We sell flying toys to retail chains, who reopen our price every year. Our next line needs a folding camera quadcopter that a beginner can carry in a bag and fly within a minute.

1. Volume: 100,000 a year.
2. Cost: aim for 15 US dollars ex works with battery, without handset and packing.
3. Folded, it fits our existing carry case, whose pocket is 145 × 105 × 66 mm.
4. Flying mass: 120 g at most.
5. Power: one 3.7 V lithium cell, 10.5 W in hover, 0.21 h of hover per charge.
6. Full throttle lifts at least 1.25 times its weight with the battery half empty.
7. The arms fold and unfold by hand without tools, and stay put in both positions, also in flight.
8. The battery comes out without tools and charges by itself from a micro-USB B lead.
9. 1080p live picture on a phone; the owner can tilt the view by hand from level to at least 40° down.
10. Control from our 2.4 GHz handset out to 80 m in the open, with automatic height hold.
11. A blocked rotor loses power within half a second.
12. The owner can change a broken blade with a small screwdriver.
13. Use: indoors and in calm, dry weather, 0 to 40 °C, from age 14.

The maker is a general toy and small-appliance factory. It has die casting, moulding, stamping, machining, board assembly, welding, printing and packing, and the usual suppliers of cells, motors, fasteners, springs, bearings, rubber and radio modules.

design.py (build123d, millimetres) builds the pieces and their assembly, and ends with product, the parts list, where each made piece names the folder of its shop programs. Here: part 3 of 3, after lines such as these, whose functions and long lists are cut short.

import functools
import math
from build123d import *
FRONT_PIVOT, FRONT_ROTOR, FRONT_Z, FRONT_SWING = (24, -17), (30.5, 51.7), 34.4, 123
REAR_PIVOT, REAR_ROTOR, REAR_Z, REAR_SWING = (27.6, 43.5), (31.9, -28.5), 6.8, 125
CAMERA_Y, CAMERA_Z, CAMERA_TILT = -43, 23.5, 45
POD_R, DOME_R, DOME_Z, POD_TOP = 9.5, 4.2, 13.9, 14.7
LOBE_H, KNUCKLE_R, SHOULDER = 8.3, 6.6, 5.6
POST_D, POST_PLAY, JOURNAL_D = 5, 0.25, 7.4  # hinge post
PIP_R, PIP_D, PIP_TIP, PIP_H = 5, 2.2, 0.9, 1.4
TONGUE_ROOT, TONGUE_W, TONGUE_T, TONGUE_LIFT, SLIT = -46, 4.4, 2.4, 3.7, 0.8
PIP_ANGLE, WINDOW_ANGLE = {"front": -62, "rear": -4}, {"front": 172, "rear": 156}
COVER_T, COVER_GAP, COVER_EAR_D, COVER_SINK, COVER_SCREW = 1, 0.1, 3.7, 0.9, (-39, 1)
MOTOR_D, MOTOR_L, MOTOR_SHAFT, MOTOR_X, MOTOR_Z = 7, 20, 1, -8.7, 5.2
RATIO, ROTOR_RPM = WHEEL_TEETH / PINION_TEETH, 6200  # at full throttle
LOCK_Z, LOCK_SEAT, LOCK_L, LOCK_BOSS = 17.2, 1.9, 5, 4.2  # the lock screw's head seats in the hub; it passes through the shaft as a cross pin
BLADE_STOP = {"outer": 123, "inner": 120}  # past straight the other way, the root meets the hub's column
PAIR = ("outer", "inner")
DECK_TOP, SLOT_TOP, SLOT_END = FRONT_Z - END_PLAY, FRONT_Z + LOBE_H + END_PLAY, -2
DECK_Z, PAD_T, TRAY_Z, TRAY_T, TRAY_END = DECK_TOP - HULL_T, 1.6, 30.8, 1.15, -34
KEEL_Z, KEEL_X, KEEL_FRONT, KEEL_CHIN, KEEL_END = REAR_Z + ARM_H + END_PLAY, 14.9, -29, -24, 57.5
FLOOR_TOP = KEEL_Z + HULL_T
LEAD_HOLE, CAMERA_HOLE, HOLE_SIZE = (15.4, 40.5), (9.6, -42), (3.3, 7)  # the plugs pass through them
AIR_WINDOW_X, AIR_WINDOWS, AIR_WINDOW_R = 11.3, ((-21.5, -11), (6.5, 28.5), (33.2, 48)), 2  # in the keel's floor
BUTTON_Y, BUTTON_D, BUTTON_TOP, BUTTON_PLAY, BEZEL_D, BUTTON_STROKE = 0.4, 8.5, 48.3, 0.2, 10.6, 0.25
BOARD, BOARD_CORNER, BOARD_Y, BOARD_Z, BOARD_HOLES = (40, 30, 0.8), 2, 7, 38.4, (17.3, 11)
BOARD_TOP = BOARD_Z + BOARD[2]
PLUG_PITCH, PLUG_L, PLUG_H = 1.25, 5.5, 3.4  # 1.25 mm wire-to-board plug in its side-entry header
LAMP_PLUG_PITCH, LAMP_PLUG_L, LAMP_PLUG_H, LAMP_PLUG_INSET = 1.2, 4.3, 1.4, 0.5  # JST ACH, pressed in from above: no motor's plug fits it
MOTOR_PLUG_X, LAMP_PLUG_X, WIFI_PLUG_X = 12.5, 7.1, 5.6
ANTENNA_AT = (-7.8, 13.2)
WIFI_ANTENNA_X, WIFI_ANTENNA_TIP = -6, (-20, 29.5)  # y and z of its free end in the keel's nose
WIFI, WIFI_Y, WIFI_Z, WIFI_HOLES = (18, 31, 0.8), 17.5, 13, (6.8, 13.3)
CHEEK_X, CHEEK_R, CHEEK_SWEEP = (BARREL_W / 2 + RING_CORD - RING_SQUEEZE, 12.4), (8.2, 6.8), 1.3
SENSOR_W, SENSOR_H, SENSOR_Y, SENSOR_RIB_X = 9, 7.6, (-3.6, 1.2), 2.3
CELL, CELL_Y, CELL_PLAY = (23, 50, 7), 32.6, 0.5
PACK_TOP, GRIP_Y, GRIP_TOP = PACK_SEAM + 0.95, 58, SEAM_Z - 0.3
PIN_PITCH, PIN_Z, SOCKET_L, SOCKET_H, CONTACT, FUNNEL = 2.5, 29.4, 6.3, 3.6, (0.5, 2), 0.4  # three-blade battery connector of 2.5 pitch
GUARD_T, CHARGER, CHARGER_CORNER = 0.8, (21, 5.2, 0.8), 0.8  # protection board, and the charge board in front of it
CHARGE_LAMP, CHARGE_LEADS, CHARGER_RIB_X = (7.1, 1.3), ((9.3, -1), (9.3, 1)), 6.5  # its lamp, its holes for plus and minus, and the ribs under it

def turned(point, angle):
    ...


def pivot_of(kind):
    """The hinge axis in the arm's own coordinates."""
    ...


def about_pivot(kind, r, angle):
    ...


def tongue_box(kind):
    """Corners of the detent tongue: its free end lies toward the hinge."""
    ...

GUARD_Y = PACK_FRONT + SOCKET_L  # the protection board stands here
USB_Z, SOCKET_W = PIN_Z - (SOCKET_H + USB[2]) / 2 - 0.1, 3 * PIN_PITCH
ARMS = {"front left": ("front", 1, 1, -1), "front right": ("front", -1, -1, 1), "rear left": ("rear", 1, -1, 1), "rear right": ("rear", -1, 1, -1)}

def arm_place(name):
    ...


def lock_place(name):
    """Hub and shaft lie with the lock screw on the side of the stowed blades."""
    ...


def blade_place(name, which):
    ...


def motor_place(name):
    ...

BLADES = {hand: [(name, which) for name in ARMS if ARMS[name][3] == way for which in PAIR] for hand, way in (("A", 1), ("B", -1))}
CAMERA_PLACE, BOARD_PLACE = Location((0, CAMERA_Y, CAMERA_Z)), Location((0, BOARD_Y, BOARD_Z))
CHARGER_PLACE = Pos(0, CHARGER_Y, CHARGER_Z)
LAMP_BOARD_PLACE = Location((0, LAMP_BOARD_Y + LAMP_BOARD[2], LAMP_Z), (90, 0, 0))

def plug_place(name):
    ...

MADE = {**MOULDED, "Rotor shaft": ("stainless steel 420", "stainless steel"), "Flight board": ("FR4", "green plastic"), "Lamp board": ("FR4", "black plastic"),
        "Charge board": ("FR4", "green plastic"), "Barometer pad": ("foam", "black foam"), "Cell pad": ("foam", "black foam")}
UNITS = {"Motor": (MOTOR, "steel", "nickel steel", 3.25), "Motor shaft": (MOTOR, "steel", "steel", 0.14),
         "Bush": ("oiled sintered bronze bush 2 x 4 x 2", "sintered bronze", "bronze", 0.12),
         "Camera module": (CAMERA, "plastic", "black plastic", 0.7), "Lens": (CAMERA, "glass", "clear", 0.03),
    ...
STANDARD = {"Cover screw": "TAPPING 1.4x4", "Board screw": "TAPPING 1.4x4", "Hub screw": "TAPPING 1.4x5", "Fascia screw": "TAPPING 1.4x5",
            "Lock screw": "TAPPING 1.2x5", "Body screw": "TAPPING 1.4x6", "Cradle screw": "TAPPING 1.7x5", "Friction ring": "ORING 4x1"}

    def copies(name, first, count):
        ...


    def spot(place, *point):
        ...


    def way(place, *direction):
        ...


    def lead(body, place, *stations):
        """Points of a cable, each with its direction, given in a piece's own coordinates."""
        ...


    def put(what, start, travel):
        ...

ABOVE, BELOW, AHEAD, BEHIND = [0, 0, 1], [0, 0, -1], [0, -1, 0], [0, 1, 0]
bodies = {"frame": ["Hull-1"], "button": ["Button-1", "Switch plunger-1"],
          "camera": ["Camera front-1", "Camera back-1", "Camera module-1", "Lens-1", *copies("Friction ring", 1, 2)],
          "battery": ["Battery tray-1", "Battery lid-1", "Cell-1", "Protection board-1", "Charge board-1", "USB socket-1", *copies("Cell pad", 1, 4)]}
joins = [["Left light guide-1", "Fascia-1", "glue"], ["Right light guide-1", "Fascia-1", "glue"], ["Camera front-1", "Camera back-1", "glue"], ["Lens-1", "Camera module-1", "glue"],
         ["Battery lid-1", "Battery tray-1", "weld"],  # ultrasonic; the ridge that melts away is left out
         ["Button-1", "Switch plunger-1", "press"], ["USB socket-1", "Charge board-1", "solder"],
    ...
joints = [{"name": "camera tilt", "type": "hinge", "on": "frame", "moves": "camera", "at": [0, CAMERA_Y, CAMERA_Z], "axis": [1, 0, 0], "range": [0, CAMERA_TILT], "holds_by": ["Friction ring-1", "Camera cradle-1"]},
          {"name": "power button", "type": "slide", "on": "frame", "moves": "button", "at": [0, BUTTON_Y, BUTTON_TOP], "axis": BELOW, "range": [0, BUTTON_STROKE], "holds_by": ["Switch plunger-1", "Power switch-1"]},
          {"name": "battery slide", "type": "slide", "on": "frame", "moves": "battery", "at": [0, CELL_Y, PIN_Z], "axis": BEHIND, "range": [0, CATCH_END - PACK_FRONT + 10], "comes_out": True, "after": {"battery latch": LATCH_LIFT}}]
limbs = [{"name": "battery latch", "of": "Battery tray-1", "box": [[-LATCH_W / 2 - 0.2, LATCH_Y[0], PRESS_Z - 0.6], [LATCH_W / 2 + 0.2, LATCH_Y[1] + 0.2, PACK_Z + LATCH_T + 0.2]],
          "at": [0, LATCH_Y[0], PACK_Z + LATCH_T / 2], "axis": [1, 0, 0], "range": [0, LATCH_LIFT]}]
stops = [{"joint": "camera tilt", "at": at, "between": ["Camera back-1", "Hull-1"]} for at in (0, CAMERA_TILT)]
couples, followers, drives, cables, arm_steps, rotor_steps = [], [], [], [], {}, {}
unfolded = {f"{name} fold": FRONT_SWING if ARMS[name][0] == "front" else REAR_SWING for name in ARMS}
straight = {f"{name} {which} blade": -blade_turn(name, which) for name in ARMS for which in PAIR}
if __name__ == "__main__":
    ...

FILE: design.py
    for k, (name, (kind, side, hand, spin)) in enumerate(ARMS.items(), 1):
        place, title, fold, (px, py) = arm_place(name), name.capitalize(), f"{name} fold", pivot_of(kind)
        arm_copy, cover_copy, bushes, cover_screws = f"{title} arm-1", f"{title} cover-1", copies("Bush", 2 * k - 1, 2), copies("Cover screw", 3 * k - 2, 3)
        hub_screws, seat = copies("Hub screw", 2 * k - 1, 2), "Hull-1" if kind == "front" else "Belly cover-1"
        bodies[f"{name} arm"] = [arm_copy, cover_copy, f"Motor-{k}", *bushes, *cover_screws]
        bodies[f"{name} rotor"] = [f"Rotor shaft-{k}", f"Crown wheel-{k}", f"Hub-{k}", f"Hub cap-{k}", f"Lock screw-{k}", *hub_screws]
        bodies[f"{name} armature"] = [f"Motor shaft-{k}", f"Pinion-{k}"]
        # the motor needs no join: the cover's screws draw its four saddles tight on the can, between two end stops
        joins += [*[[b, arm_copy, "press"] for b in bushes], [f"Pinion-{k}", f"Motor shaft-{k}", "press"], [f"Crown wheel-{k}", f"Rotor shaft-{k}", "press"]]
        first = {} if kind == "front" else {"after": {f"front {name.split()[1]} fold": FRONT_SWING}}
        joints += [{"name": fold, "type": "hinge", "on": "frame", "moves": f"{name} arm", "at": spot(place, px, hand * py, 0), "axis": [0, 0, -hand], "range": [0, unfolded[fold]], "holds_by": [f"{name} detent", seat], "lifted": True, **first},
                   {"name": f"{name} rotor", "type": "hinge", "on": f"{name} arm", "moves": f"{name} rotor", "at": spot(place, 0, 0, POD_TOP), "axis": [0, 0, spin], "after": unfolded},
                   {"name": f"{name} motor", "type": "hinge", "on": f"{name} arm", "moves": f"{name} armature", "at": spot(motor_place(name), 0, 0, 0), "axis": way(place, spin, 0, 0)}]
        couples.append({"follows": f"{name} motor", "drive": f"{name} rotor", "ratio": RATIO, "between": [f"Pinion-{k}", f"Crown wheel-{k}"]})
        # 0.74 mN m per A at the motor, less 0.08 A idle, through 5.33 : 1 at 90 %: 1 A rated, 1.5 A peak.
        # Hover takes 2.7 mN m at 4900 rpm; at full throttle the rotors lift 1.6 times the weight.
        drives.append({"joint": f"{name} rotor", "by": [f"Motor-{k}", f"Motor shaft-{k}"], "rated": 0.0032, "peak": 0.005, "speed": 6 * ROTOR_RPM, "brake": False})
        stops += [{"joint": fold, "at": at, "between": [arm_copy, seat]} for at in (0, unfolded[fold])]
        x0, x1, y0, y1 = tongue_box(kind)
        y0, y1 = sorted((hand * y0, hand * y1))
        limbs.append({"name": f"{name} detent", "of": cover_copy, "box": [[x0 - 0.2, y0 - 0.2, -PIP_H - 0.2], [x1, y1 + 0.2, TONGUE_T + 0.2]],
                      "at": spot(place, x1, (y0 + y1) / 2, TONGUE_T / 2), "axis": way(place, 0, 1, 0), "range": [0, TONGUE_LIFT]})
        followers.append({"joint": f"{name} detent", "between": [f"{name} detent", seat], "toward": -1})
        # The rotor, seen from above, turns the same way as its motor, seen from the shaft. Red (plus) and blue mark a clockwise motor, white (plus) and black an anticlockwise one.
        # Two leads run from the motor's end cap along the arm, round the journal and out of the window. In all four plugs, plus lies on pin 2
        for n, colour in enumerate(("white", "black") if spin > 0 else ("red", "blue")):
            z, gap = 3.9 + 0.9 * n, JOURNAL_D / 2 + 0.95
            ring_at = lambda angle, r=gap: (*about_pivot(kind, r, angle), z)
            neck = [((px + 9, py - 6.5, z), (-1, 0, 0))] if kind == "front" else [(ring_at(-10, KNUCKLE_R), (-1, 0, 0)), (ring_at(-35), (*turned((0, -1), -35), 0))]
            inside = [((MOTOR_X - MOTOR_L, -1.2, z + 0.5), (-1, 0, 0)), ((COVER_SCREW[0], -2.6, z), (-1, 0, 0)), ((TONGUE_ROOT - 1, -2, z), (-1, 0, 0)),
                      *neck, (ring_at(-90, gap + 0.9 * (kind == "front")), (-1, 0, 0)),
                      (ring_at(-150 if kind == "front" else -170), (*turned((0, -1), -150 if kind == "front" else -170), 0)),
                      (ring_at(WINDOW_ANGLE[kind] - 4, KNUCKLE_R + (1.4 if kind == "front" else 0.1)), (*turned((1, 0), WINDOW_ANGLE[kind] - 35), 0))]
            pin = PLUG_PITCH * (n - 0.5)
            if kind == "front":
                onward = [((side * 15, -23.5 - n, BOARD_TOP + n * 0.6), (-side * 0.7, 0.7, 0.2))]
            else:
                onward = [((side * 18, 46.5, 11 + n * 0.9), (-side * 0.6, -0.6, 0.5)), ((side * (LEAD_HOLE[0] + 0.5), LEAD_HOLE[1] + 0.8 - n * 0.8, FLOOR_TOP), (0, 0, 1)),
                          ((side * (LEAD_HOLE[0] + 0.5), LEAD_HOLE[1] + 0.8 - n * 0.8, PACK_TOP + 1), (0, 0, 1)), ((side * (14 - n), 32, BOARD_TOP + 1.9), (-side * 0.3, -1, 0))]
            cables.append({"d": 0.7, "finish": f"{colour} plastic", "through": [
                *lead(f"{name} arm", place, *(((x, hand * y, z), (u, hand * v, w)) for (x, y, z), (u, v, w) in inside)),
                *lead("frame", Location(), *onward), *lead("frame", plug_place(name), ((pin, 0, PLUG_H / 2), (0, -1, 0)))]})
        blades = []
        for which in PAIR:
            letter = "A" if spin > 0 else "B"
            blades.append(f"Blade {letter}-{BLADES[letter].index((name, which)) + 1}")
            bodies[f"{name} {which} blade"] = [blades[-1]]
            swing = straight[f"{name} {which} blade"]
            joints.append({"name": f"{name} {which} blade", "type": "hinge", "on": f"{name} rotor", "moves": f"{name} {which} blade", "at": spot(blade_place(name, which), 0, 0, 0), "axis": ABOVE,
                           "range": sorted((0, swing + math.copysign(BLADE_STOP[which], swing))), "after": unfolded, "holds_by": "load"})
        rotor_steps[name] = [{"group": f"{name} rotor", "steps": [{"put": [f"Hub-{k}"]}, put(blades[1], ABOVE, 12), put(blades[0], ABOVE, 12), put(f"Hub cap-{k}", ABOVE, 12), put(hub_screws, BELOW, 10)]},
                             put(f"@{name} rotor", ABOVE, 12), put(f"Lock screw-{k}", way(lock_place(name), 0, -1, 0), LOCK_L + 2)]
        arm_steps[name] = [
            {"group": f"{name} motor", "steps": [{"put": [f"Motor-{k}", f"Motor shaft-{k}"]}, put(f"Pinion-{k}", way(place, 1, 0, 0), 6)]},
            {"group": f"{name} shaft", "steps": [{"put": [f"Rotor shaft-{k}"]}, put(f"Crown wheel-{k}", ABOVE, 24)]},
            {"group": f"{name} arm", "steps": [{"put": [arm_copy]}, put(bushes[0], BELOW, 12), put(bushes[1], ABOVE, 6), put(f"@{name} shaft", BELOW, 26), put(f"@{name} motor", BELOW, 14),
                                               put(cover_copy, BELOW, 40), put(cover_screws, BELOW, 8)]}]
        if kind == "rear":  # a rear rotor lies under the nose, so it goes on before its arm does
            arm_steps[name].insert(-1, rotor_steps[name][0])
            arm_steps[name][-1]["steps"] += rotor_steps[name][1:]

    # One rail feeds all: the cell gives 3.7 V, 2.8 A in hover and 6.4 A at most, through its protection board and the battery plug to the flight board.
    # Out of the aircraft, the charge board fills the cell through the protection board, with 0.3 A from 5 V at its micro-USB socket.
    # Each motor hangs on that rail behind the motor switch, over a 5 A MOSFET with a freewheel diode and a 20 milliohm shunt, by its own plug and two 28 AWG leads.
    # Blocked, it would draw 4.6 A: the controller reads each shunt in every PWM period, holds the mean to 1.5 A, and cuts a motor that stalls for 0.2 s.
    # The button closes a latched MOSFET switch: 3.7 V 0.4 A for the Wi-Fi module (four-core cable), the lamps (two leads) and the 3 V regulator,
    # which feeds controller, radio, motion sensor and barometer. With that switch open no gate is driven and the motors stand. The Wi-Fi module feeds the camera.
    # The same latch closes the motor switch. It is a flip-flop on the cell, open when the battery goes in, and each press turns it over by wire, whatever the controller does:
    # a second press opens both switches, and stops even a motor whose own MOSFET has failed shorted.
    for n, colour in enumerate(("red", "black")):
        pin, tab, (x, y) = PLUG_PITCH * (n - 0.5), 10 * (n - 0.5), CHARGE_LEADS[n]
        cables.append({"d": 0.6, "finish": f"{colour} plastic", "through": [
            *lead("frame", plug_place("lamps"), ((LAMP_PLUG_PITCH * (n - 0.5), 0, LAMP_PLUG_H / 2), (0, 1, 0))), ["frame", [LAMP_PLUG_X - 2 - pin, -30, BOARD_TOP], AHEAD],
            *lead("frame", LAMP_BOARD_PLACE, ((-2 * pin, 0, 0), (0, 0, 1)))]})
        cables.append({"d": 0.9, "finish": f"{colour} plastic", "through": [["battery", [tab, CELL_Y - CELL[1] / 2, USB_Z + 1], AHEAD], ["battery", [tab, GUARD_Y + GUARD_T, USB_Z + 1], AHEAD]]})
        cables.append({"d": 0.6, "finish": f"{colour} plastic", "through": [*lead("battery", CHARGER_PLACE, ((x, y, CHARGER[2]), (0, 0, 1))), ["battery", [x, GUARD_Y, PIN_Z - y], BEHIND]]})
    cables += [
        {"d": 1.2, "finish": "grey plastic", "through": [*lead("frame", plug_place("wifi"), ((0, 0, PLUG_H / 2), (0, 1, 0))), ["frame", [10, 35, BOARD_TOP + 0.5], [0.6, 0.8, -0.1]],
                                                        ["frame", [LEAD_HOLE[0] - 0.9, LEAD_HOLE[1], PACK_TOP], BELOW], ["frame", [LEAD_HOLE[0] - 0.9, LEAD_HOLE[1], KEEL_Z], BELOW],
                                                        ["frame", [9, 42, WIFI_Z], [-1, 0, 0]], ["frame", [3.5, WIFI_Y + WIFI[1] / 2, WIFI_Z + 2], AHEAD]]},
        {"d": 1, "finish": "black plastic", "through": [*lead("camera", CAMERA_PLACE, ((SENSOR_W / 2, 0, 0), (1, 0, 0)), ((CHEEK_X[0], 0, 0), (1, 0, 0))),
                                                       ["frame", [CAMERA_HOLE[0] + 0.3, CAMERA_Y, CAMERA_Z + 3.4], ABOVE], ["frame", [*CAMERA_HOLE, TRAY_Z + TRAY_T], [-0.2, 0.3, 1]],
                                                       ["frame", [5, -33, DECK_TOP + 1.5], BEHIND], ["frame", [5, -18, FLOOR_TOP], [0, 0.4, -1]],
                                                       ["frame", [2, -10, WIFI_Z + 1.8], BEHIND], ["frame", [0, WIFI_Y - WIFI[1] / 2, WIFI_Z + 1.8], BEHIND]]},
        # quarter-wave wire antennas of the radio and of the Wi-Fi module: each ends free. The second rises through the front air window
        {"d": 0.6, "finish": "white plastic", "through": [*lead("frame", BOARD_PLACE, ((*ANTENNA_AT, BOARD[2]), (0, 0, 1))), ["frame", [ANTENNA_AT[0] - 1, 26, BOARD_TOP + 4], BEHIND], ["frame", [-8, 48, BOARD_TOP + 2], BEHIND]]},
        {"d": 0.8, "finish": "grey plastic", "through": [["frame", [WIFI_ANTENNA_X, WIFI_Y - WIFI[1] / 2, WIFI_Z + 0.4], AHEAD],
                                                          ["frame", [WIFI_ANTENNA_X, sum(AIR_WINDOWS[0]) / 2, FLOOR_TOP], [0, -0.5, 1]], ["frame", [WIFI_ANTENNA_X, *WIFI_ANTENNA_TIP], [0, -0.3, 1]]]}]

    product = {
        "name": "Folding camera quadcopter",
        "yearly": 100000,
        "pieces": {**{name: {"folder": name.lower().replace(" ", "_"), "material": material, "finish": finish} for name, (material, finish) in MADE.items()},
                   **{name: {"bought": order, "material": material, "finish": finish, "grams": grams} for name, (order, material, finish, grams) in UNITS.items()},
                   **{name: {"bought": size, "finish": "black rubber" if "RING" in size else "blackened steel"} for name, size in STANDARD.items()}},
        "bodies": bodies, "joins": joins, "joints": joints, "limbs": limbs, "stops": stops, "couples": couples, "followers": followers, "drives": drives,
        "balances": True,
        "cables": cables,
        "order": [
            {"put": ["Hull-1"]},
            # from below: Wi-Fi module, camera, rear arms and belly. Their leads and the antenna are led through the hull, and the camera is plugged in before the belly closes
            put("Wi-Fi module-1", BELOW, 12), put(copies("Board screw", 3, 2), BELOW, 8),
            {"group": "camera module", "steps": [{"put": ["Camera module-1", "Lens-1"]}]},
            {"group": "camera", "steps": [{"put": ["Camera front-1"]}, put("@camera module", BEHIND, 12), put("Camera back-1", BEHIND, 10),
                                          put("Friction ring-1", [1, 0, 0], 5), put("Friction ring-2", [-1, 0, 0], 5)]},
            {"group": "cradle", "steps": [{"put": ["Camera cradle-1"]}, put("@camera", ABOVE, 18)]},
            put("@cradle", BELOW, 30), put(copies("Cradle screw", 1, 2), BELOW, 12),
            *arm_steps["rear left"], put("@rear left arm", BELOW, 35), *arm_steps["rear right"], put("@rear right arm", BELOW, 35),
            put("Belly cover-1", BELOW, 20), put(copies("Body screw", 5, 4), BELOW, 10),
            # from above: nose, flight board and front arms. All six plugs go in while the hull is open
            {"group": "nose", "steps": [{"put": ["Fascia-1"]}, put(["Left light guide-1", "Right light guide-1"], BEHIND, 15),
                                        put("Lamp board-1", BEHIND, 10), put(copies("Fascia screw", 1, 2), BEHIND, 8)]},
            put("@nose", ABOVE, 20),
            {"group": "flight board", "steps": [{"put": ["Flight board-1"]}, put(["Power switch-1", "Switch plunger-1"], ABOVE, 5), put(["Barometer-1", "Motor switch-1", "Wi-Fi plug-1", "Lamp plug-1", *copies("Lead plug", 1, 4)], ABOVE, 6),
                                                put("Battery plug-1", BELOW, 6), put("Button-1", ABOVE, 6)]},
            put("@flight board", ABOVE, 20), put(copies("Board screw", 1, 2), ABOVE, 8),
            *arm_steps["front left"], put("@front left arm", ABOVE, 45), *arm_steps["front right"], put("@front right arm", ABOVE, 45),
            {"group": "top shell", "steps": [{"put": ["Top shell-1"]}, put("Barometer pad-1", BELOW, 20)]},
            put("@top shell", ABOVE, 30), put(copies("Body screw", 1, 4), BELOW, 10),
            *rotor_steps["front left"], *rotor_steps["front right"],
            {"group": "battery lid", "steps": [{"put": ["Battery lid-1"]}, put(copies("Cell pad", 3, 2), BELOW, 12)]},
            {"group": "charge board", "steps": [{"put": ["Charge board-1"]}, put("USB socket-1", ABOVE, 5)]},
            {"group": "battery", "steps": [{"put": ["Battery tray-1"]}, put(copies("Cell pad", 1, 2), ABOVE, 15), put("Cell-1", ABOVE, 15), put("@charge board", ABOVE, 15),
                                           put("Protection board-1", ABOVE, 15), put("@battery lid", ABOVE, 12)]},
            put("@battery", BEHIND, 75)],
        "show": [{"move": {f"front {s} fold": FRONT_SWING for s in ("left", "right")}, "seconds": 1},
                 {"move": {f"rear {s} fold": REAR_SWING for s in ("left", "right")}, "seconds": 1},
                 {"move": {**straight, "power button": BUTTON_STROKE}, "seconds": 0.8},
                 {"move": {"camera tilt": CAMERA_TILT, "power button": 0}, "light": True, "seconds": 0.7},
                 {"move": {f"{name} rotor": 1080 for name in ARMS}, "seconds": 3, "steady": True}],
        "spec": {"grams": 95, "size": [93, 130, 59], "volts": 3.7, "watts": 10.5, "run_hours": 0.21},
    }
